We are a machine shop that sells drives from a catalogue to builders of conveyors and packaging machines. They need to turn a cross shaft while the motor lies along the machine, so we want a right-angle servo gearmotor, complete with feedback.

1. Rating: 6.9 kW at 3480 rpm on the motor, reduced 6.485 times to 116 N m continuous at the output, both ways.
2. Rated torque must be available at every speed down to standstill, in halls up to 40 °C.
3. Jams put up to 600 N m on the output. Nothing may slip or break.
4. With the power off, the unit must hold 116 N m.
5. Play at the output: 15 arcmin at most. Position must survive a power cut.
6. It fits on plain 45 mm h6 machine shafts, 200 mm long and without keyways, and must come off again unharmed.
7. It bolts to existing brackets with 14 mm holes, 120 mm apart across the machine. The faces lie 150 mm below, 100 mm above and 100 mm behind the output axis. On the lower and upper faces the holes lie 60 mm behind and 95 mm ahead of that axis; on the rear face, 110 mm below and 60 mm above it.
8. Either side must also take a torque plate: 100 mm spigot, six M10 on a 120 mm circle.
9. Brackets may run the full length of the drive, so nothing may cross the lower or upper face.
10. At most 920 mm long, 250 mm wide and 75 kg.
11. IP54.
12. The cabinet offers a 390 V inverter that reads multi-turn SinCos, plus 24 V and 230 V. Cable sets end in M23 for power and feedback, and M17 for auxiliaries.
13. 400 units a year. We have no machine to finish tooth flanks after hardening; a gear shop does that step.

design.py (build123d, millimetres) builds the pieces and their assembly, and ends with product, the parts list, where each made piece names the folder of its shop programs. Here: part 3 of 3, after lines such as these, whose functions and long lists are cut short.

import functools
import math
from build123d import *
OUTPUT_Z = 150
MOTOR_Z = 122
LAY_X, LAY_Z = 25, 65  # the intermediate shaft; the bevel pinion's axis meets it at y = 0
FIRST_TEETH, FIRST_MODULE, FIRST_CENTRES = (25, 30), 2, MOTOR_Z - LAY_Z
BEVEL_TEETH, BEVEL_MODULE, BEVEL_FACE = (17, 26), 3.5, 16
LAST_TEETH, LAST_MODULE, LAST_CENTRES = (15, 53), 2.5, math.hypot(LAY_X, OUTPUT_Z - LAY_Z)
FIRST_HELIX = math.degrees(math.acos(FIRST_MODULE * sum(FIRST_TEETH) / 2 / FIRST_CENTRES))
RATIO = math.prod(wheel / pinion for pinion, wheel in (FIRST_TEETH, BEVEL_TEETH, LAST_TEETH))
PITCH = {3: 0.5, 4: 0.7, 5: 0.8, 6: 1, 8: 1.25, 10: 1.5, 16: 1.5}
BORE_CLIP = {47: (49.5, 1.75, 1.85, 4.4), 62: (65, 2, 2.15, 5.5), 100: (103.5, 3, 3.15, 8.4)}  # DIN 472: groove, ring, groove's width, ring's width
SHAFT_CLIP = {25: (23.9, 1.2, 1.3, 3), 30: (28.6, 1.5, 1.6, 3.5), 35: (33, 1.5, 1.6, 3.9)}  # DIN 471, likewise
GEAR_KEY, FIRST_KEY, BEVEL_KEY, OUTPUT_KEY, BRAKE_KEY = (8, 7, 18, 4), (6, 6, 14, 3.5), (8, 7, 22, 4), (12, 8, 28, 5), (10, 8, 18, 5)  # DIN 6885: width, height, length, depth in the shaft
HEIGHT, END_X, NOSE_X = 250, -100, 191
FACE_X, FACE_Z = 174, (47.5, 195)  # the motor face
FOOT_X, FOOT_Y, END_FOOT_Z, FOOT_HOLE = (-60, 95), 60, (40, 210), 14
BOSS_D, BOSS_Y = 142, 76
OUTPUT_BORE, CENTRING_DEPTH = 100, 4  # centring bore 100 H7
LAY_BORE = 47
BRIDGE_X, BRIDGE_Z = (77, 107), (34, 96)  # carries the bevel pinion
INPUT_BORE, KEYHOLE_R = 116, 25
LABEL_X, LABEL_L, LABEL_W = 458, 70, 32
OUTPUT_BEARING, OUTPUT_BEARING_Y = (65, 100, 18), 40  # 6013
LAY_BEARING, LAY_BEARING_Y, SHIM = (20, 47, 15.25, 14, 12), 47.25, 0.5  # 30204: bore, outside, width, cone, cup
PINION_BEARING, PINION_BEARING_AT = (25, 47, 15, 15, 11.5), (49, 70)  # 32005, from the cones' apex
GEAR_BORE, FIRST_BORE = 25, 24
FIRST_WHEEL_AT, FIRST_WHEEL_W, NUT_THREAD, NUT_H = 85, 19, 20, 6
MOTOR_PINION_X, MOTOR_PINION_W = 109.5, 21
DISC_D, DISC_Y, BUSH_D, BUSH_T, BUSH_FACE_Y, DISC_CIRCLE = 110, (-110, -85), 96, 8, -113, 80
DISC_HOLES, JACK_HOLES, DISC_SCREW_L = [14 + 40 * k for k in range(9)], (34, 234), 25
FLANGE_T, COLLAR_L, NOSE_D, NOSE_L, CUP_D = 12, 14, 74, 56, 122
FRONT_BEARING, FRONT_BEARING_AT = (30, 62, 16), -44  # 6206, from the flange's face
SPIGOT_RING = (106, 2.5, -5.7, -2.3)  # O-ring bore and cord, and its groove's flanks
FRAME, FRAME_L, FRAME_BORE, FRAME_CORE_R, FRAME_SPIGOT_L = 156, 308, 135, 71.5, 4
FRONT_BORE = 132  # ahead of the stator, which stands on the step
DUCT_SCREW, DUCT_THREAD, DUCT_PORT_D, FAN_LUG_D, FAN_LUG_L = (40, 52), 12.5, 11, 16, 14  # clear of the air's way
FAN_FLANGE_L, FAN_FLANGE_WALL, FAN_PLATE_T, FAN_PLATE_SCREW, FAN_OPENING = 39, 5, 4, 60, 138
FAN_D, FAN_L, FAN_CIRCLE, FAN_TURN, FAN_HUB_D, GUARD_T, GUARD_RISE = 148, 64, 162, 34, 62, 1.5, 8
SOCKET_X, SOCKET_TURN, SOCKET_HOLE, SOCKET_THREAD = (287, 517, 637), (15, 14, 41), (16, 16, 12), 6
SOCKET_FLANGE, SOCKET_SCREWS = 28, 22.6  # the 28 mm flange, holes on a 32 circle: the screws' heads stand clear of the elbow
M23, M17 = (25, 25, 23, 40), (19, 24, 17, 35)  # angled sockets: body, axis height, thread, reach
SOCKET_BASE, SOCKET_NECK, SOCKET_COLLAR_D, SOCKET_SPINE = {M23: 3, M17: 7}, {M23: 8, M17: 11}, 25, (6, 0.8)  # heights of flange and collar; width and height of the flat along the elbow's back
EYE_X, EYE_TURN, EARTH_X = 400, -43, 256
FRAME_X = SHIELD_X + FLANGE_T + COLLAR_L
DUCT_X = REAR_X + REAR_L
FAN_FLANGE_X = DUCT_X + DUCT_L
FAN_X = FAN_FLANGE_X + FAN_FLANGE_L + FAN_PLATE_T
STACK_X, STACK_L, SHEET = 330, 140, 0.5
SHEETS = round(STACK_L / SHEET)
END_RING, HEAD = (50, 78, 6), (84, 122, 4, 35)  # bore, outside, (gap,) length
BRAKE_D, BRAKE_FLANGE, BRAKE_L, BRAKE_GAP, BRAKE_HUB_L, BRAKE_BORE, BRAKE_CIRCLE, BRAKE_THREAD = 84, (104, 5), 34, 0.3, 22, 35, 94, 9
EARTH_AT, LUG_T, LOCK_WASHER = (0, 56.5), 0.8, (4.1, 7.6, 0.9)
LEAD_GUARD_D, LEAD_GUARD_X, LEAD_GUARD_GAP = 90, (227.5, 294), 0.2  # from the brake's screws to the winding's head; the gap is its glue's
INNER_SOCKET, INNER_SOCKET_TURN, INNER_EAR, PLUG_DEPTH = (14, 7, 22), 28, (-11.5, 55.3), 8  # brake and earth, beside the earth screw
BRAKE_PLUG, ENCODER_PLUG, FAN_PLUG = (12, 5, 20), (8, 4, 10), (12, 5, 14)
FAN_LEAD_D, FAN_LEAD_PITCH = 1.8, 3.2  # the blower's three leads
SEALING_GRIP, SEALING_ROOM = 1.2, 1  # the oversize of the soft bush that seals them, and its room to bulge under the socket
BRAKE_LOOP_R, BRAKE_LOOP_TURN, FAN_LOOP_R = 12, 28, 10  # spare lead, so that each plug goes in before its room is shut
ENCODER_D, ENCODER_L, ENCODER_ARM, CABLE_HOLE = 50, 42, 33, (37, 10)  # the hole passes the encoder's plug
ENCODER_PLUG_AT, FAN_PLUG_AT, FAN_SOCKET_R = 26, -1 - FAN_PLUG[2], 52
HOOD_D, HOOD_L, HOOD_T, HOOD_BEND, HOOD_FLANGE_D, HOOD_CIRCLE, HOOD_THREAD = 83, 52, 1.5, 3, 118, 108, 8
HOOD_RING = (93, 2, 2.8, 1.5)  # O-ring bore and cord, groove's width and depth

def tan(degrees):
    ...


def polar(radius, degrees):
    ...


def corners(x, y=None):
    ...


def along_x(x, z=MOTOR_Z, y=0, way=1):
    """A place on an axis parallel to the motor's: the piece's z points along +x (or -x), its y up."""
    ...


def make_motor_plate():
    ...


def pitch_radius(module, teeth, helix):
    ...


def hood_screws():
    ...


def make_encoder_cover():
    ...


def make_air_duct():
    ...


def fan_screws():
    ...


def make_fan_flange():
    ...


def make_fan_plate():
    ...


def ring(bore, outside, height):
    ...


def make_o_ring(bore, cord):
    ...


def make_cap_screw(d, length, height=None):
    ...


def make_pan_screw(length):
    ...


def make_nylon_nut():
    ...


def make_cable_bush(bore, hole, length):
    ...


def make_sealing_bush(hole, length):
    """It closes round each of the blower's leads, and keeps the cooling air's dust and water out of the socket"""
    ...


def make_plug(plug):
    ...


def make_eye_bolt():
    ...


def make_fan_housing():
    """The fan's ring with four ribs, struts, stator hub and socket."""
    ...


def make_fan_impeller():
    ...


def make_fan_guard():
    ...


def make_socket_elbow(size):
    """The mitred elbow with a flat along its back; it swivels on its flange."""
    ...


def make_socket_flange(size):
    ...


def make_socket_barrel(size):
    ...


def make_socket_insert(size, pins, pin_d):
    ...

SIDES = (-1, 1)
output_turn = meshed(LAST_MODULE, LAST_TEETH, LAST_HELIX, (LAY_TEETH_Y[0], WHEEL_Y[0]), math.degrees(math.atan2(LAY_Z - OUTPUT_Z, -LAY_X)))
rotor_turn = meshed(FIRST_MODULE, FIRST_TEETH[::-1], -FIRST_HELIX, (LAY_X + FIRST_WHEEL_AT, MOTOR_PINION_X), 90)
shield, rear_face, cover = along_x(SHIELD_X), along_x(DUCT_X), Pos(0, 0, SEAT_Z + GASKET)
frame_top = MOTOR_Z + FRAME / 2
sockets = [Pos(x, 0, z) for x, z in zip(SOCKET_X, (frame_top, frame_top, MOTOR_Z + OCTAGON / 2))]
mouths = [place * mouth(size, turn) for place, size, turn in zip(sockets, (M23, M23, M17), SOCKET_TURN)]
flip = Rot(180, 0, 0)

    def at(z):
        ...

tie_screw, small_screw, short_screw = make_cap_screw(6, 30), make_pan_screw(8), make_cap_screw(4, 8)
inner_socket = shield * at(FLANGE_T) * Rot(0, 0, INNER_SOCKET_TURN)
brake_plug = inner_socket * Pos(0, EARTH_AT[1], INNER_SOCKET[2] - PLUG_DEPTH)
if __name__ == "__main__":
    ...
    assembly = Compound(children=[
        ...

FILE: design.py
        rear_face * at(36) * make_cap_screw(4, 55),  # Encoder screw-1
        *[rear_face * Pos(side * ENCODER_ARM, 0, 0.8) * small_screw for side in SIDES],  # Torque arm screw
        rear_face * at(-HOOD_RING[3] / 2) * make_o_ring(*HOOD_RING[:2]),  # Encoder cover O-ring-1
        rear_face * make_encoder_cover(),  # Encoder cover-1
        *[rear_face * Pos(x, y, HOOD_T) * short_screw for x, y in hood_screws()],  # Encoder cover screw
        Pos(EYE_X, 0, frame_top) * ring(8.4, 20, 4),  # Eye washer-1
        Pos(EYE_X, 0, frame_top + 4) * Rot(0, 0, EYE_TURN) * make_eye_bolt(),  # Lifting eye-1
        Pos(LABEL_X, 0, frame_top) * make_motor_plate(),  # Motor rating plate-1

        rear_face * make_air_duct(),  # Air duct-1
        along_x(FAN_FLANGE_X) * make_fan_flange(),  # Fan flange-1
        *[along_x(FAN_FLANGE_X + FAN_LUG_L) * Pos(x, y) * make_cap_screw(5, 80) for x, y in corners(*DUCT_SCREW)],  # Duct screw
        along_x(FAN_X - FAN_PLATE_T) * make_fan_plate(),  # Fan plate-1
        *[along_x(FAN_X) * Pos(x, y) * make_cap_screw(4, 50) for x, y in corners(FAN_PLATE_SCREW)],  # Fan plate screw
        *[along_x(FAN_FLANGE_X) * Pos(x, y) * Rot(0, 0, 45 * x / y + 90) * flip * make_nylon_nut() for x, y in corners(FAN_PLATE_SCREW)],  # Fan plate nut
        along_x(FAN_X) * make_fan_housing(),  # Fan housing-1
        along_x(FAN_X) * make_fan_impeller(),  # Fan impeller-1
        along_x(FAN_X) * Pos(0, FAN_SOCKET_R, FAN_PLUG_AT) * make_plug(FAN_PLUG),  # Fan plug-1
        along_x(FAN_X + FAN_L) * make_fan_guard(),  # Fan guard-1
        *[along_x(FAN_X + FAN_L + GUARD_T) * Pos(x, y) * make_cap_screw(4, 70) for x, y in fan_screws()],  # Fan screw

        sockets[0] * make_socket_flange(M23),  # Power socket flange-1
        sockets[0] * Rot(0, 0, SOCKET_TURN[0]) * make_socket_elbow(M23),  # Power socket elbow-1
        mouths[0] * make_socket_barrel(M23),  # Power socket barrel-1
        mouths[0] * make_socket_insert(M23, [(5, 5), (0, 1)], 2),  # Power socket insert-1
        sockets[1] * make_socket_flange(M23),  # Feedback socket flange-1
        sockets[1] * Rot(0, 0, SOCKET_TURN[1]) * make_socket_elbow(M23),  # Feedback socket elbow-1
        mouths[1] * make_socket_barrel(M23),  # Feedback socket barrel-1
        mouths[1] * make_socket_insert(M23, [(6, 9), (2.4, 3)], 1),  # Feedback socket insert-1
        sockets[2] * make_socket_flange(M17),  # Blower socket flange-1
        sockets[2] * Rot(0, 0, SOCKET_TURN[2]) * make_socket_elbow(M17),  # Blower socket elbow-1
        mouths[2] * make_socket_barrel(M17),  # Blower socket barrel-1
        mouths[2] * make_socket_insert(M17, [(3.2, 6), (0, 1)], 1),  # Blower socket insert-1
        *[place * flip * make_cable_bush(13, SOCKET_HOLE[0], 12) for place in sockets[:2]],  # Lead bush
        sockets[2] * Rot(0, 0, SOCKET_TURN[2]) * flip * at(SEALING_ROOM) * make_sealing_bush(SOCKET_HOLE[2], 6),  # Blower lead bush-1
        *[place * Pos(x, y, SOCKET_BASE[M23]) * small_screw for place in sockets[:2] for x, y in corners(SOCKET_SCREWS / 2)],  # Socket screw
        *[sockets[2] * Pos(x, y, SOCKET_BASE[M17]) * make_pan_screw(12) for x, y in corners(SOCKET_SCREWS / 2)],  # Blower socket screw
    ])

    BLACK = "#383a48 paint"  # RAL 9005, matt

    def made(name, material, finish):
        return {name: {"folder": name.lower().replace(" ", "_"), "material": material, "finish": finish}}

    def unit(name, material, finish, grams, **more):
        return {"bought": name, "material": material, "finish": finish, "grams": grams, **more}

    def thread(d, z0, z1, male=True, x=0, y=0, pitch=None):
        return {"male": male, "d": d, "pitch": pitch or PITCH[d], "from": [x, y, z0], "to": [x, y, z1]}

    def bearing(name, sold_as, grams):
        return {f"{name} bearing {part} ring": unit(sold_as, "bearing steel 100Cr6", "ground steel", g) for part, g in zip(("outer", "inner"), grams)}

    def circlip(kind, d, grams):
        groove, thick, width, _ = (BORE_CLIP if kind == "bore" else SHAFT_CLIP)[d]
        return unit(f"{kind} circlip DIN {472 if kind == 'bore' else 471} {d} x {thick}, groove {groove} x {width}", "spring steel", "blackened spring steel", grams, flexible=thick < 3)

    def shim(bore, outside, grams):
        return unit(f"shim ring {bore} x {outside} x {SHIM}, steel, DIN 988", "steel", "bright steel", grams)

    def key(size, grams):
        return unit("parallel key DIN6885 A {} x {} x {}, steel C45".format(*size), "steel C45", "bright steel", grams)

    def socket(name, sold_as, insert, grams):
        parts = (("flange", "zinc", BLACK, 0.16), ("elbow", "zinc", BLACK, 0.6), ("barrel", "brass", "chrome", 0.16), ("insert", "PA6-GF30 V0", insert, 0.08))
        return {f"{name} socket {part}": unit(sold_as, material, finish, share * grams) for part, material, finish, share in parts}

    def copies(name, *numbers):
        """Those copies of a piece; with one number, the first so many."""
        return [f"{name}-{n}" for n in (range(1, numbers[0] + 1) if len(numbers) == 1 else numbers)]

    def rings(name, n=1):
        return [f"{name} bearing outer ring-{n}", f"{name} bearing inner ring-{n}"]

    def put(names, way=None, travel=None, path=None, **more):
        step = {"put": [names] if isinstance(names, str) else names, **more}
        return step | ({"path": path} if path else {"from": way, "travel": travel} if way else {})

    def fit_sockets(names, screws):
        return [put([f"{name} socket flange-1" for name in names], ABOVE, 20), put(screws, ABOVE, 20), *[put([f"{name} socket {part}-1" for part in ("elbow", "barrel", "insert")], ABOVE, 20) for name in names]]

    def lead(d, colour, *points):
        return {"d": d, "finish": f"{colour} plastic", "through": [["housing", list(place), list(way)] for place, way in points]}

    def from_socket(k, across, up):
        """A lead's way from the back of a socket's insert, round the elbow and down through the seat."""
        size, turn = (M23, M23, M17)[k], SOCKET_TURN[k]
        place = sockets[k] * Rot(0, 0, turn)
        inward = [*polar(1, turn - 90), 0]
        return [((place * Pos(across, size[3] - 15, size[1] + up)).position, inward), ((place * Pos(across, 10 - up, size[1] + up)).position, inward),
                ((place * Pos(across, -up, size[1] + up - 10)).position, DOWNWARD), ((place * Pos(across, -up, 0)).position, DOWNWARD)]

    FRONT, REAR, NEAR, FAR, ABOVE, DOWNWARD = [-1, 0, 0], [1, 0, 0], [0, -1, 0], [0, 1, 0], [0, 0, 1], [0, 0, -1]
    OUTWARD = {1: NEAR, 2: FAR}
    SOCKETS = ("Power", "Feedback", "Blower")
    GEAR_STEEL, ALU = "case-hardening steel 16MnCr5", "aluminium A356"
    FAN = "axial fan 150 x 64 with external-rotor motor, 230 V 45 W, 2800 rpm, 300 m3/h in free air, thermally protected, IP54"
    BRAKE = "permanent-magnet holding brake 22 N m, 24 V 18 W, bore 35"
    ENCODER = "absolute multi-turn SinCos encoder, 1024 periods, 7 to 12 V, cone 1:3, with torque arm"
    DISC = "two-part shrink disc 62 x 110, 2400 N m"
    stator_sheets, rotor_sheets = copies("Stator lamination", SHEETS), copies("Rotor lamination", SHEETS)
    head_x, head_z = STACK_X - HEAD[3], MOTOR_Z + (HEAD[0] + HEAD[1]) / 4

    def inside(k, across, up, z):
        """Where a lead from a socket has passed the frame's wall."""
        x, y, _ = from_socket(k, across, up)[-1][0]
        return (x, y, z), DOWNWARD

    def from_inner_socket(x, y, z, *way):
        """Where a lead leaves the brake's socket, and its way."""
        place = inner_socket * Pos(x, EARTH_AT[1] + y, z)
        return place.position, list((place * Pos(*way)).position - place.position)

    def brake_loop(across):
        """A lead's way round the lead guard: out on the far side, and back over the top to the brake's plug."""
        ring_r, middle, radius = (LEAD_GUARD_D + FRONT_BORE) / 4, SOCKET_X[0] - BRAKE_LOOP_R - 1, BRAKE_LOOP_R + across

        def place(x, turn):
            return Vector(x, 0, MOTOR_Z) + Vector(0, 0, ring_r).rotate(Axis.X, -turn)

        def run(way, turns):
            return [(place(middle + way * radius, turn), Vector(0, way, 0).rotate(Axis.X, -turn)) for turn in turns]

        out, back = run(1, (BRAKE_LOOP_TURN / 2, BRAKE_LOOP_TURN)), run(-1, (BRAKE_LOOP_TURN, -INNER_SOCKET_TURN / 2))
        return [*out, (place(middle, BRAKE_LOOP_TURN + math.degrees(radius / ring_r)), FRONT), *back]

    def fan_loop(y):
        """A lead's way forward into the fan flange, away from the blades, and back to the fan's plug."""
        x, z, r = SOCKET_X[2] - FAN_LOOP_R, MOTOR_Z + FAN_SOCKET_R, FAN_LOOP_R
        return [((x, y, z + r), FRONT), ((x - r, y, z), DOWNWARD), ((x, y, z - r), REAR), ((FAN_X + FAN_PLUG_AT, y, z), REAR)]

    def phase(colour, across):
        under = inside(0, across, 1.5, head_z + 10)
        return lead(2.8, colour, *from_socket(0, across, 1.5), under, ((head_x, under[0][1], head_z), REAR))

    product = {
        "name": "Right-angle servo gearmotor with helical-bevel gearbox",
        "yearly": 400,
        "pieces": {
            **made("Gear housing", "cast iron", BLACK), **made("Top cover", ALU, BLACK), **made("Adapter", "cast iron", BLACK),
            **made("Cover gasket", "card", "#3d4a42 plastic"), **made("Adapter gasket", "card", "#3d4a42 plastic"),  # oil-proof gasket fibre
            **made("Gearbox rating plate", "aluminium 5052-H32", "aluminium"), **made("Motor rating plate", "aluminium 5052-H32", "aluminium"),
            **made("Hollow shaft", "steel C45", "ground steel"), **made("Output wheel", GEAR_STEEL, "steel"), **made("Intermediate pinion shaft", GEAR_STEEL, "steel"),
            **made("Bevel wheel", GEAR_STEEL, "steel"), **made("Bevel pinion shaft", GEAR_STEEL, "steel"), **made("First wheel", GEAR_STEEL, "steel"), **made("Motor pinion", GEAR_STEEL, "steel"),
            **made("Output spacer", "steel C45", "steel"), **made("Intermediate spacer", "steel C45", "steel"), **made("Pinion spacer", "steel C45", "steel"),
            **made("Motor shaft", "alloy steel 42CrMo4", "ground steel"),
            **made("Rotor cage", "aluminium A380", "aluminium"),
            **made("Rotor lamination", "electrical steel M400-50A", "steel"), **made("Stator lamination", "electrical steel M400-50A", "steel"),
            **made("Front shield", ALU, BLACK), **made("Finned frame", "aluminium 6063-T6", BLACK), **made("Rear shield", ALU, BLACK), **made("Encoder cover", "aluminium 1050-H14", "aluminium"),
            **made("Air duct", "aluminium 6063-T6", BLACK), **made("Fan flange", ALU, BLACK), **made("Fan plate", "mild steel S235", BLACK),
            **made("Lead guard", "phenolic laminate", "brown plastic"),
            "Stator winding": unit("enamelled copper wire 1.0 mm, class F, with slot liners: three-phase four-pole motor winding 390 V 6.9 kW, 19 N m", "copper", "copper", 3200),  # only the wire and liners are bought, and the coils are drawn as one solid
            "Winding sensor": unit("temperature sensor KTY 83-110", "epoxy", "white plastic", 1),
            **bearing("Output", "deep groove ball bearing 6013, 65 x 100 x 18", (200, 240)), **bearing("Intermediate", "taper roller bearing 30204, 20 x 47 x 15.25", (45, 80)),
            **bearing("Pinion", "taper roller bearing 32005, 25 x 47 x 15", (36, 74)), **bearing("Front", "deep groove ball bearing 6206-2Z/C3, 30 x 62 x 16, high-temperature grease", (95, 105)),
            **bearing("Rear", "deep groove ball bearing 6205-2Z/C3, 25 x 52 x 15, high-temperature grease", (60, 70)),
            "Output shim": shim(80, OUTPUT_BORE, 11), "Intermediate shim": shim(37, LAY_BORE, 2.5), "Pinion shim": shim(PINION_BEARING[0], 35, 1.85), "Brake shim": shim(BRAKE_BORE, 45, 2.4),
            "Output circlip": circlip("bore", OUTPUT_BORE, 42), "Bore circlip": circlip("bore", LAY_BORE, 7), "Shield circlip": circlip("bore", FRONT_BEARING[1], 12),
            "Pinion circlip": circlip("shaft", GEAR_BORE, 1.8), "Bearing circlip": circlip("shaft", FRONT_BEARING[0], 3.3), "Brake circlip": circlip("shaft", BRAKE_BORE, 4),
            "Output seal": unit("rotary shaft seal 65 x 100 x 10, type AS, nbr", "rubber NBR", "#1d4d6b rubber", 70),
            "Input seal": unit("rotary shaft seal 30 x 62 x 7, type AS, fkm", "rubber FKM", "brown rubber", 32),
            "Bore cap": unit("sealing cap 47 x 7, nbr on steel", "rubber NBR", BLACK, 14),
            "Output key": key(OUTPUT_KEY, 19), "Bevel wheel key": key(BEVEL_KEY, 9), "First wheel key": key(FIRST_KEY, 3.6), "Motor key": key(GEAR_KEY, 7), "Brake key": key(BRAKE_KEY, 10),
            "Locknut": unit("self-locking slotted shaft nut M20x1, 32 x 6", "steel", "bright steel", 20, threads=[thread(NUT_THREAD, 0, NUT_H, False, pitch=1)]),
            "Wave washer": unit("wave spring washer for bearing 6205, 51.6 x 43.5 x 0.6, 100 N", "spring steel", "bright steel", 2.85, flexible=True),
            "Spigot O-ring": {"bought": "ORING {}x{}".format(*SPIGOT_RING), "material": "rubber NBR"}, "Encoder cover O-ring": {"bought": "ORING {}x{}".format(*HOOD_RING), "material": "rubber NBR"},
            "Sealing ring": unit("flat sealing ring DIN 7603 16 x 20 x 1.5, copper, for M16", "copper, annealed", "copper", 1.44),
            "Oil plug": unit("screw plug DIN908 M16x1.5, steel, hexagon socket 8", "mild steel S235", BLACK, 22, threads=[thread(16, -2.25, -12)]),
            "Breather plug": unit("breather valve plug M16x1.5, brass, hexagon socket 8", "brass", BLACK, 24, threads=[thread(16, -2.25, -12)]),
            "Thread protector": unit("thread protection plug M10, polyethylene", "LDPE", "#e3e04a plastic", 0.6, threads=[thread(10, 0, -9)]),  # pushed into its thread, not screwed
            "Drive pin": unit("grooved pin 2 x 4, round head, steel, ISO 8746", "steel", "zinc steel", 0.2),
            "Shrink disc ring": unit(DISC, "alloy steel 42CrMo4", "bright steel", 925, threads=[thread(8, BUSH_FACE_Y + BUSH_T + 1, DISC_Y[1], False, *polar(DISC_CIRCLE / 2, -a)) for a in DISC_HOLES]),
            "Shrink disc bush": unit(DISC, "alloy steel 42CrMo4", "bright steel", 300, threads=[thread(8, BUSH_FACE_Y, BUSH_FACE_Y + BUSH_T, False, *polar(DISC_CIRCLE / 2, -a)) for a in JACK_HOLES]),
            "Brake magnet": unit(BRAKE, "steel", "zinc steel", 1000), "Brake armature": unit(BRAKE, "steel", "blackened steel", 400),
            "Encoder body": unit(ENCODER, "aluminium", "aluminium", 170), "Encoder shaft": unit(ENCODER, "stainless steel", "stainless steel", 30),
            "Fan housing": unit(FAN, "aluminium", BLACK, 850), "Fan impeller": unit(FAN, "steel", BLACK, 300),
            "Fan guard": unit("finger guard for a 150 mm fan, holes on 162", "steel", BLACK, 110),
            "Lifting eye": unit("eye bolt DIN580 M8, 140 kg, steel C15E, zinc-plated", "forged steel C15E", BLACK, 47, threads=[thread(8, -13, 0)]),
            "Earth terminal": unit("crimp ring terminal M4, angled, 2.5 mm2", "copper", "tin", 1),
            **socket("Power", "angled power socket M23, 6 pins, 630 V 28 A, swivelling, with flange seal", "#8c3a32 plastic", 85),
            **socket("Feedback", "angled signal socket M23, 12 pins, 125 V 7 A, swivelling, with flange seal", "#d8dcc8 plastic", 85),
            **socket("Blower", "angled power socket M17, 7 pins, 630 V 3.6 A, swivelling, with flange seal", "white plastic", 55),
            "Lead bush": unit("insulating cable bush 13 x 16 x 12", "silicone", "black rubber", 1), "Blower lead bush": unit("sealing cable bush 13.2 x 6 for a 12 hole and three leads of 1.8", "silicone", "black rubber", 0.9),
            "Encoder cable bush": unit("insulating cable bush, slit, 4 x 10 x 12", "silicone", "black rubber", 0.95),
            "Brake socket": unit("keyed 3-pole socket with screw ear, 600 V 20 A, latching", "PA6-GF30 V0", "white plastic", 4), "Brake plug": unit("keyed 3-pole plug, 600 V 20 A, latching", "PA6-GF30 V0", "white plastic", 3),
            "Encoder plug": unit("keyed 8-pole signal plug, 50 V 1 A, latching", "PA6-GF30 V0", "white plastic", 0.6), "Fan plug": unit("keyed 3-pole plug, 250 V 3 A, latching, sealed to IP54", "PA6-GF30 V0", "white plastic", 1.8),
            "Earth lock washer": unit("spring lock washer M4, DIN 127 B, {} x {} x {}".format(*LOCK_WASHER), "spring steel", "zinc steel", 0.19),
            "Cover screw": unit("low-head socket screw DIN7984 M6x12", "steel", BLACK, 4, threads=[thread(6, 0, -12)]),
            "Disc screw": {"bought": f"ISO4017 M8x{DISC_SCREW_L}", "finish": "grey steel"}, "Adapter screw": {"bought": "ISO4762 M8x20"}, "Flange screw": {"bought": "ISO4762 M8x25", "finish": "zinc steel"},
            "Front shield screw": {"bought": "ISO4762 M6x35"}, "Rear shield screw": {"bought": "ISO4762 M6x30"}, "Brake screw": {"bought": "ISO4762 M5x12"}, "Duct screw": {"bought": "ISO4762 M5x80"},
            "Earth screw": {"bought": "ISO4762 M4x8"}, "Brake socket screw": {"bought": "ISO4762 M4x8"}, "Encoder cover screw": {"bought": "ISO4762 M4x8"}, "Encoder screw": {"bought": "ISO4762 M4x55"}, "Torque arm screw": {"bought": "ISO7045 M3x8"},
            "Socket screw": {"bought": "ISO7045 M3x8", "finish": BLACK}, "Fan screw": {"bought": "ISO4762 M4x70", "finish": BLACK}, "Fan plate screw": {"bought": "ISO4762 M4x50", "finish": BLACK},
            "Blower socket screw": {"bought": "ISO7045 M3x12", "finish": BLACK}, "Fan plate nut": {"bought": "ISO10511 M4", "finish": BLACK}, "Eye washer": unit("thick washer 8.4 x 20 x 4", "steel", BLACK, 8),
        },
        "bodies": {
            "housing": ["Gear housing-1"],
            "output shaft": ["Hollow shaft-1", "Output wheel-1", "Output key-1", "Output spacer-1", *copies("Output bearing inner ring", 2), "Shrink disc ring-1", "Shrink disc bush-1", *copies("Disc screw", 9)],
            "intermediate shaft": ["Intermediate pinion shaft-1", "Bevel wheel-1", "Bevel wheel key-1", "Intermediate spacer-1", *copies("Intermediate bearing inner ring", 2)],
            "bevel pinion": ["Bevel pinion shaft-1", "Pinion shim-1", *copies("Pinion bearing inner ring", 2), "Pinion spacer-1", "First wheel key-1", "First wheel-1", "Locknut-1"],
            "rotor": ["Motor shaft-1", "Motor pinion-1", "Motor key-1", "Brake key-1", "Pinion circlip-1", "Bearing circlip-1", "Brake circlip-1", *copies("Brake shim", 2), "Brake armature-1", *rotor_sheets, "Rotor cage-1",
                      "Front bearing inner ring-1", "Rear bearing inner ring-1", "Encoder shaft-1", "Encoder screw-1"],
            "impeller": ["Fan impeller-1"],
        },

        "joins": [
            *[[f"{name} bearing inner ring-{n}", shaft, "press"] for name, shaft in (("Output", "Hollow shaft-1"), ("Intermediate", "Intermediate pinion shaft-1"), ("Pinion", "Bevel pinion shaft-1")) for n in (1, 2)],
            *[[name, "Gear housing-1", "press"] for name in copies("Output seal", 2) + copies("Bore cap", 2)],
            ["Output wheel-1", "Hollow shaft-1", "press"], ["Bevel wheel-1", "Intermediate pinion shaft-1", "press"], ["First wheel-1", "Bevel pinion shaft-1", "press"],
            ["Shrink disc bush-1", "Hollow shaft-1", "press"],  # it slides on by hand, and grips once its screws draw the cones together
            *[[name, "Gear housing-1", "snap"] for name in copies("Output circlip", 2)],
            *[[name, "Motor shaft-1", "press"] for name in ["Motor pinion-1", "Front bearing inner ring-1", "Rear bearing inner ring-1", *rotor_sheets]],
            *[[name, "Finned frame-1", "press"] for name in stator_sheets],
            *[[*pair, "weld"] for pair in zip(stator_sheets, stator_sheets[1:])],  # four laser seams along the pressed stack, in its notches
            *[["Rotor cage-1", name, "overmould"] for name in rotor_sheets],
            ["Stator winding-1", stator_sheets[0], "glue"], ["Winding sensor-1", "Stator winding-1", "glue"],  # laced, and bonded to every sheet by the impregnating resin
            ["Lead guard-1", "Brake magnet-1", "glue"],  # class F epoxy
            *[[plug, socket_, "press"] for plug, socket_ in (("Brake plug-1", "Brake socket-1"), ("Encoder plug-1", "Encoder body-1"), ("Fan plug-1", "Fan housing-1"))],  # their latches are left out
            ["Input seal-1", "Front shield-1", "press"], ["Encoder cable bush-1", "Rear shield-1", "press"],
            *[[f"{name} socket {part}-1", f"{name} socket elbow-1", "crimp"] for name in SOCKETS for part in ("flange", "barrel")],
            *[[f"{name} socket insert-1", f"{name} socket barrel-1", "press"] for name in SOCKETS],
            *[[name, "Finned frame-1", "press"] for name in copies("Lead bush", 2)], ["Blower lead bush-1", "Fan flange-1", "press"],
            *[[name, "Top cover-1", "press"] for name in copies("Drive pin", 2)], ["Motor rating plate-1", "Finned frame-1", "glue"],
        ],
        "joints": [
            {"name": "output", "type": "hinge", "on": "housing", "moves": "output shaft", "at": [0, 0, OUTPUT_Z], "axis": FAR},
            {"name": "intermediate", "type": "hinge", "on": "housing", "moves": "intermediate shaft", "at": [LAY_X, 0, LAY_Z], "axis": FAR},
            {"name": "bevel pinion", "type": "hinge", "on": "housing", "moves": "bevel pinion", "at": [sum(BRIDGE_X) / 2, 0, LAY_Z], "axis": REAR},
            {"name": "rotor", "type": "hinge", "on": "housing", "moves": "rotor", "at": [STACK_X, 0, MOTOR_Z], "axis": REAR},
            {"name": "blower", "type": "hinge", "on": "housing", "moves": "impeller", "at": [FAN_X + FAN_L / 2, 0, MOTOR_Z], "axis": REAR},
        ],
        "couples": [
            {"follows": "intermediate", "drive": "output", "ratio": -LAST_TEETH[1] / LAST_TEETH[0], "between": ["Intermediate pinion shaft-1", "Output wheel-1"]},
            {"follows": "bevel pinion", "drive": "intermediate", "ratio": -BEVEL_TEETH[1] / BEVEL_TEETH[0], "between": ["Bevel pinion shaft-1", "Bevel wheel-1"]},
            {"follows": "rotor", "drive": "bevel pinion", "ratio": -FIRST_TEETH[1] / FIRST_TEETH[0], "between": ["Motor pinion-1", "First wheel-1"]},
        ],
        "drives": [
            {"joint": "output", "by": ["Stator winding-1", "Rotor cage-1"], "rated": 116, "peak": 600, "speed": round(3480 / RATIO * 6), "brake": True},
            {"joint": "blower", "by": ["Fan housing-1", "Fan impeller-1"], "rated": 0.06, "peak": 0.1, "speed": 2800 * 6},
        ],
        # Rails, all from the cabinet, which holds their fuses and the inverter; its safe torque-off and brake relay are the stop circuit:
        #   390 V three-phase, 15.8 A: power socket -> three 2.5 mm2 leads -> stator winding; earth -> brake plug and socket -> terminal on the front shield
        #   24 V, 0.75 A: power socket -> two leads -> brake plug and socket -> brake coil (closed without current)
        #   8 V, 0.1 A, SinCos and data: feedback socket -> screened cable -> encoder plug; two leads -> winding sensor
        #   230 V, 0.2 A, a supply of its own: blower socket -> live, neutral and earth -> fan plug
        "cables": [
            phase("black", -3.2), phase("brown", 0), phase("grey", 3.2),
            *[lead(d, colour, *from_socket(0, across, up), inside(0, across, up, MOTOR_Z + 64), *brake_loop(across), ((brake_plug * Pos(pole, 0, BRAKE_PLUG[2])).position, FRONT))
              for d, colour, across, up, pole in ((2.8, "green", 0, -3, 0), (1.6, "red", -3.2, -2.5, -4), (1.6, "blue", 3.2, -2.5, 4))],
            lead(2.8, "green", from_inner_socket(7, 0, 15, 1, 0), ((shield * Pos(*EARTH_AT, FLANGE_T + 22)).position, FAR), ((shield * Pos(*EARTH_AT, FLANGE_T) * Rot(0, 0, -5) * Pos(8, 0, 9)).position, FRONT)),
            *[lead(1.6, colour, from_inner_socket(pole, -INNER_SOCKET[1] / 2, 10, 0, -1), ((inner_socket * Pos(pole, 47, BRAKE_FLANGE[1])).position, FRONT)) for colour, pole in (("red", 1), ("blue", 5))],
            lead(4, "grey", *from_socket(1, 0, 2), inside(1, 0, 2, MOTOR_Z + CABLE_HOLE[0] + 14), ((SOCKET_X[1] + 15, 0, MOTOR_Z + CABLE_HOLE[0]), REAR), ((DUCT_X + ENCODER_PLUG_AT, 0, MOTOR_Z + CABLE_HOLE[0]), REAR)),
            *[lead(1.2, colour, *from_socket(1, across, -3), inside(1, across, -3, MOTOR_Z + 69), ((SOCKET_X[1] - 8, across, MOTOR_Z + HEAD[1] / 2 + 2.2), FRONT), ((STACK_X + STACK_L + 27, across, MOTOR_Z + HEAD[1] / 2 + 2.2), FRONT))
              for colour, across in (("red", -1), ("white", 1))],
            *[lead(FAN_LEAD_D, colour, *from_socket(2, across, 0), inside(2, across, 0, MOTOR_Z + 70), *fan_loop(across))
              for colour, across in (("brown", -FAN_LEAD_PITCH), ("blue", 0), ("green", FAN_LEAD_PITCH))],
        ],
        # Screws without a lock washer or lock nut, the shrink disc's apart, take thread lock, which also seals the threads that pass through a wall;
        # the frame's two spigots take a film of sealant. Neither is a piece or a join
        "order": [
            put("Gear housing-1"),
            put("Bore circlip-3", FRONT, 20), put("Bore circlip-4", REAR, 100),
            {"group": "bevel pinion", "steps": [put("Bevel pinion shaft-1"), put("Pinion shim-1", REAR, 70), put(rings("Pinion"), REAR, 70), put("Pinion spacer-1", REAR, 60)]},
            put("@bevel pinion", path=[[-75, 0, 0], [0, 0, 240]]),
            put(rings("Pinion", 2), REAR, 110), put("First wheel key-1", path=[[0, 6, 0], [90, 0, 0]]),
            put("First wheel-1", path=[[26, 0, 0], [0, 0, FIRST_CENTRES], [70, 0, 0]]), put("Locknut-1", REAR, 70),
            # A forked nest, let down through the top, holds and backs each gear while its partner is pressed; the keyways are seen from there
            put("Bevel wheel-1", path=[[-3, 4, 0], [-6, 0, 0], [0, 0, 80], [0, -20, 0], [0, 0, 170]]),
            {"group": "intermediate shaft", "steps": [put("Intermediate pinion shaft-1"), put("Bevel wheel key-1", REAR, 15)]},
            put("@intermediate shaft", NEAR, 150), put("Intermediate spacer-1", FAR, 50),
            *[put(names, OUTWARD[n], 40) for n in (1, 2) for names in (rings("Intermediate", n), f"Intermediate shim-{n}", f"Bore circlip-{n}", f"Bore cap-{n}")],
            put("Output wheel-1", path=[[-2.5, 0, 8.5], [0, 0, 180]]),
            {"group": "hollow shaft", "steps": [put("Hollow shaft-1"), put("Output key-1", [math.cos(math.radians(output_turn)), 0, -math.sin(math.radians(output_turn))], 20)]},
            put("@hollow shaft", FAR, 200), put("Output spacer-1", NEAR, 100),
            *[put(names, OUTWARD[n], 90) for n in (1, 2) for names in (rings("Output", n), f"Output shim-{n}", f"Output circlip-{n}", f"Output seal-{n}")],
            put("Cover gasket-1", ABOVE, 20), put("Top cover-1", ABOVE, 30), put(copies("Cover screw", 8), ABOVE, 20), put("Gearbox rating plate-1", ABOVE, 10), put(copies("Drive pin", 2), ABOVE, 10),
            *[put(copies(name, 2 * n - 1, 2 * n), OUTWARD[n], 25) for n in (1, 2) for name in ("Sealing ring", "Oil plug")],
            put("Sealing ring-5", REAR, 15), put("Oil plug-5", REAR, 25), put("Sealing ring-6", ABOVE, 15), put("Breather plug-1", ABOVE, 25),
            put(copies("Thread protector", 6), NEAR, 15), put(copies("Thread protector", 7, 8, 9, 10), FAR, 15),
            put("Adapter gasket-1", REAR, 30), put("Adapter-1", REAR, 40), put(copies("Adapter screw", 8), REAR, 50),
            {"group": "stator", "steps": [put(stator_sheets[0]), *[put(name, REAR, 5) for name in stator_sheets[1:]], put("Stator winding-1", in_place="wound"), put("Winding sensor-1", ABOVE, 15)]},
            {"group": "rotor core", "steps": [put(rotor_sheets[0]), *[put(name, REAR, 5) for name in rotor_sheets[1:]], put("Rotor cage-1", REAR, 160)]},
            {"group": "front shield", "steps": [
                put("Front shield-1"), put("Brake magnet-1", REAR, 40), put(copies("Brake screw", 4), REAR, 50), *[put(name, REAR, 50) for name in ("Earth terminal-1", "Earth lock washer-1", "Earth screw-1")],
                put("Brake socket-1", REAR, 50), put("Brake socket screw-1", REAR, 50)]},
            # On the shaft the core is skimmed true to the journals; the whole rotor is balanced in two planes to G2.5 (55 g mm) by washers riveted on the pegs, which are no pieces
            # The shaft stands with its bare rear end on the anvil while the front bearing and the pinion are pressed on, then on its tip for the rear bearing: no press loads a bearing's balls
            {"group": "rotor", "steps": [
                put("Motor shaft-1"), put("@rotor core", REAR, 260), put("Brake shim-1", FRONT, 180), put("Brake key-1", [0, *polar(1, rotor_turn)], 15),
                put("Brake armature-1", FRONT, 180), put("Brake shim-2", FRONT, 160), put("Brake circlip-1", FRONT, 160),
                put("@front shield", FRONT, 160), put(rings("Front"), FRONT, 90), put("Bearing circlip-1", FRONT, 70), put("Shield circlip-1", FRONT, 70), put("Input seal-1", FRONT, 70),
                put("Motor key-1", [0, *polar(1, rotor_turn)], 15), put("Motor pinion-1", FRONT, 40), put("Pinion circlip-1", FRONT, 15), put(rings("Rear"), REAR, 40)]},
            {"group": "frame", "steps": [put("Finned frame-1"), put("@stator", REAR, 260), put(copies("Lead bush", 2), ABOVE, 20), *fit_sockets(SOCKETS[:2], copies("Socket screw", 8))]},  # wired on the bench, with both ends open
            {"group": "fan flange", "steps": [put("Fan flange-1"), put("Blower lead bush-1", ABOVE, 20), *fit_sockets(SOCKETS[2:], copies("Blower socket screw", 4))]},
            {"group": "fan", "steps": [put(["Fan housing-1", "Fan impeller-1"]), put("Fan plug-1", FRONT, 15)]},
            {"group": "motor", "steps": [
                put("@rotor"), put("Lead guard-1", REAR, 340), put("Brake plug-1", REAR, 20),  # the frame waits 60 short of its seat while this plug of its harness goes in
                put("@frame", REAR, 340), put(copies("Front shield screw", 4), FRONT, 50), put("Wave washer-1", REAR, 20), put("Rear shield-1", REAR, 40), put(copies("Rear shield screw", 4), REAR, 45),
                put("Encoder cable bush-1", REAR, 20), put(["Encoder body-1", "Encoder shaft-1"], REAR, 30), put("Encoder screw-1", REAR, 70), put(copies("Torque arm screw", 2), REAR, 60),
                put("Encoder plug-1", path=[[-8, 0, 0], [0, 0, 40]]),
                put("Encoder cover O-ring-1", REAR, 60), put("Encoder cover-1", REAR, 60), put(copies("Encoder cover screw", 4), REAR, 70),
                put("Air duct-1", REAR, 70), put("@fan flange", REAR, 20), put(copies("Duct screw", 4), REAR, 120),
                put("Fan plate-1", REAR, 10), put(copies("Fan plate screw", 4), REAR, 60),
                *[put(name, path=[[-10, 0, 0], [0, y, z]]) for name, (y, z) in zip(copies("Fan plate nut", 4), corners(40))],
                put("@fan", REAR, 25), put("Fan guard-1", REAR, 10), put(copies("Fan screw", 4), REAR, 80),
                put("Eye washer-1", ABOVE, 10), put("Lifting eye-1", ABOVE, 20), put("Motor rating plate-1", ABOVE, 10), put("Spigot O-ring-1", FRONT, 110)]},
            put("@motor", path=[[MOTOR_PINION_W + 1, 0, 0], [90, 0, 0]], lead=2 * math.pi * pitch_radius(FIRST_MODULE, FIRST_TEETH[0], FIRST_HELIX) / tan(FIRST_HELIX), at=[0, 0, MOTOR_Z]), put(copies("Flange screw", 4), REAR, 35),
            put(["Shrink disc ring-1", "Shrink disc bush-1"], NEAR, 40), put(copies("Disc screw", 9), NEAR, 30),
        ],
        "show": [{"move": {"blower": 720}, "seconds": 1}, {"move": {"output": 360, "blower": 2880}, "seconds": 3, "steady": True}, {"move": {"output": 0, "blower": 4320}, "seconds": 2}],
        "tolerances": {  # what the small backlash and the stator's shrink fit rest on
            "Gear housing": {"general": "ISO 2768-mK", "datums": [[FOOT_X[0], 0, 0], [END_X, 0, END_FOOT_Z[0]], [BOSS_D / 2 - 3, BOSS_Y, OUTPUT_Z]],
                             "features": [{"at": seat, "size": "H7", "position": 0.05, "ra": 1.6} for seat in (
                                 *[[OUTPUT_BORE / 2, side * (OUTPUT_BEARING_Y + 9), OUTPUT_Z] for side in SIDES], *[[LAY_X + LAY_BORE / 2, side * (LAY_BEARING_Y + 9), LAY_Z] for side in SIDES],
                                 [BRIDGE_X[0] + 6, LAY_BORE / 2, LAY_Z], [FACE_X - 3, INPUT_BORE / 2, MOTOR_Z])]},
            "Finned frame": {"general": "ISO 2768-mK", "datums": [[0, FRAME / 2 - 5, 0], [FRONT_BORE / 2, 0, FRAME_SPIGOT_L]],
                             "features": [{"at": [FRAME_BORE / 2, 0, STACK_X + STACK_L / 2 - FRAME_X], "size": "H7", "position": 0.05, "ra": 1.6}]},
        },
        "mounted": ["Gear housing-1"],
        "stands": False,
        "spec": {
            "grams": 61630, "size": [830, None, HEIGHT], "volts": 390, "watts": 6900, "ip": 54, "rpm": 3480,
            "mates": [["Gear housing-1", "PCD 120"]],
            "loads": [{"joint": "output", "newton_metres": 116}],
        },
    }
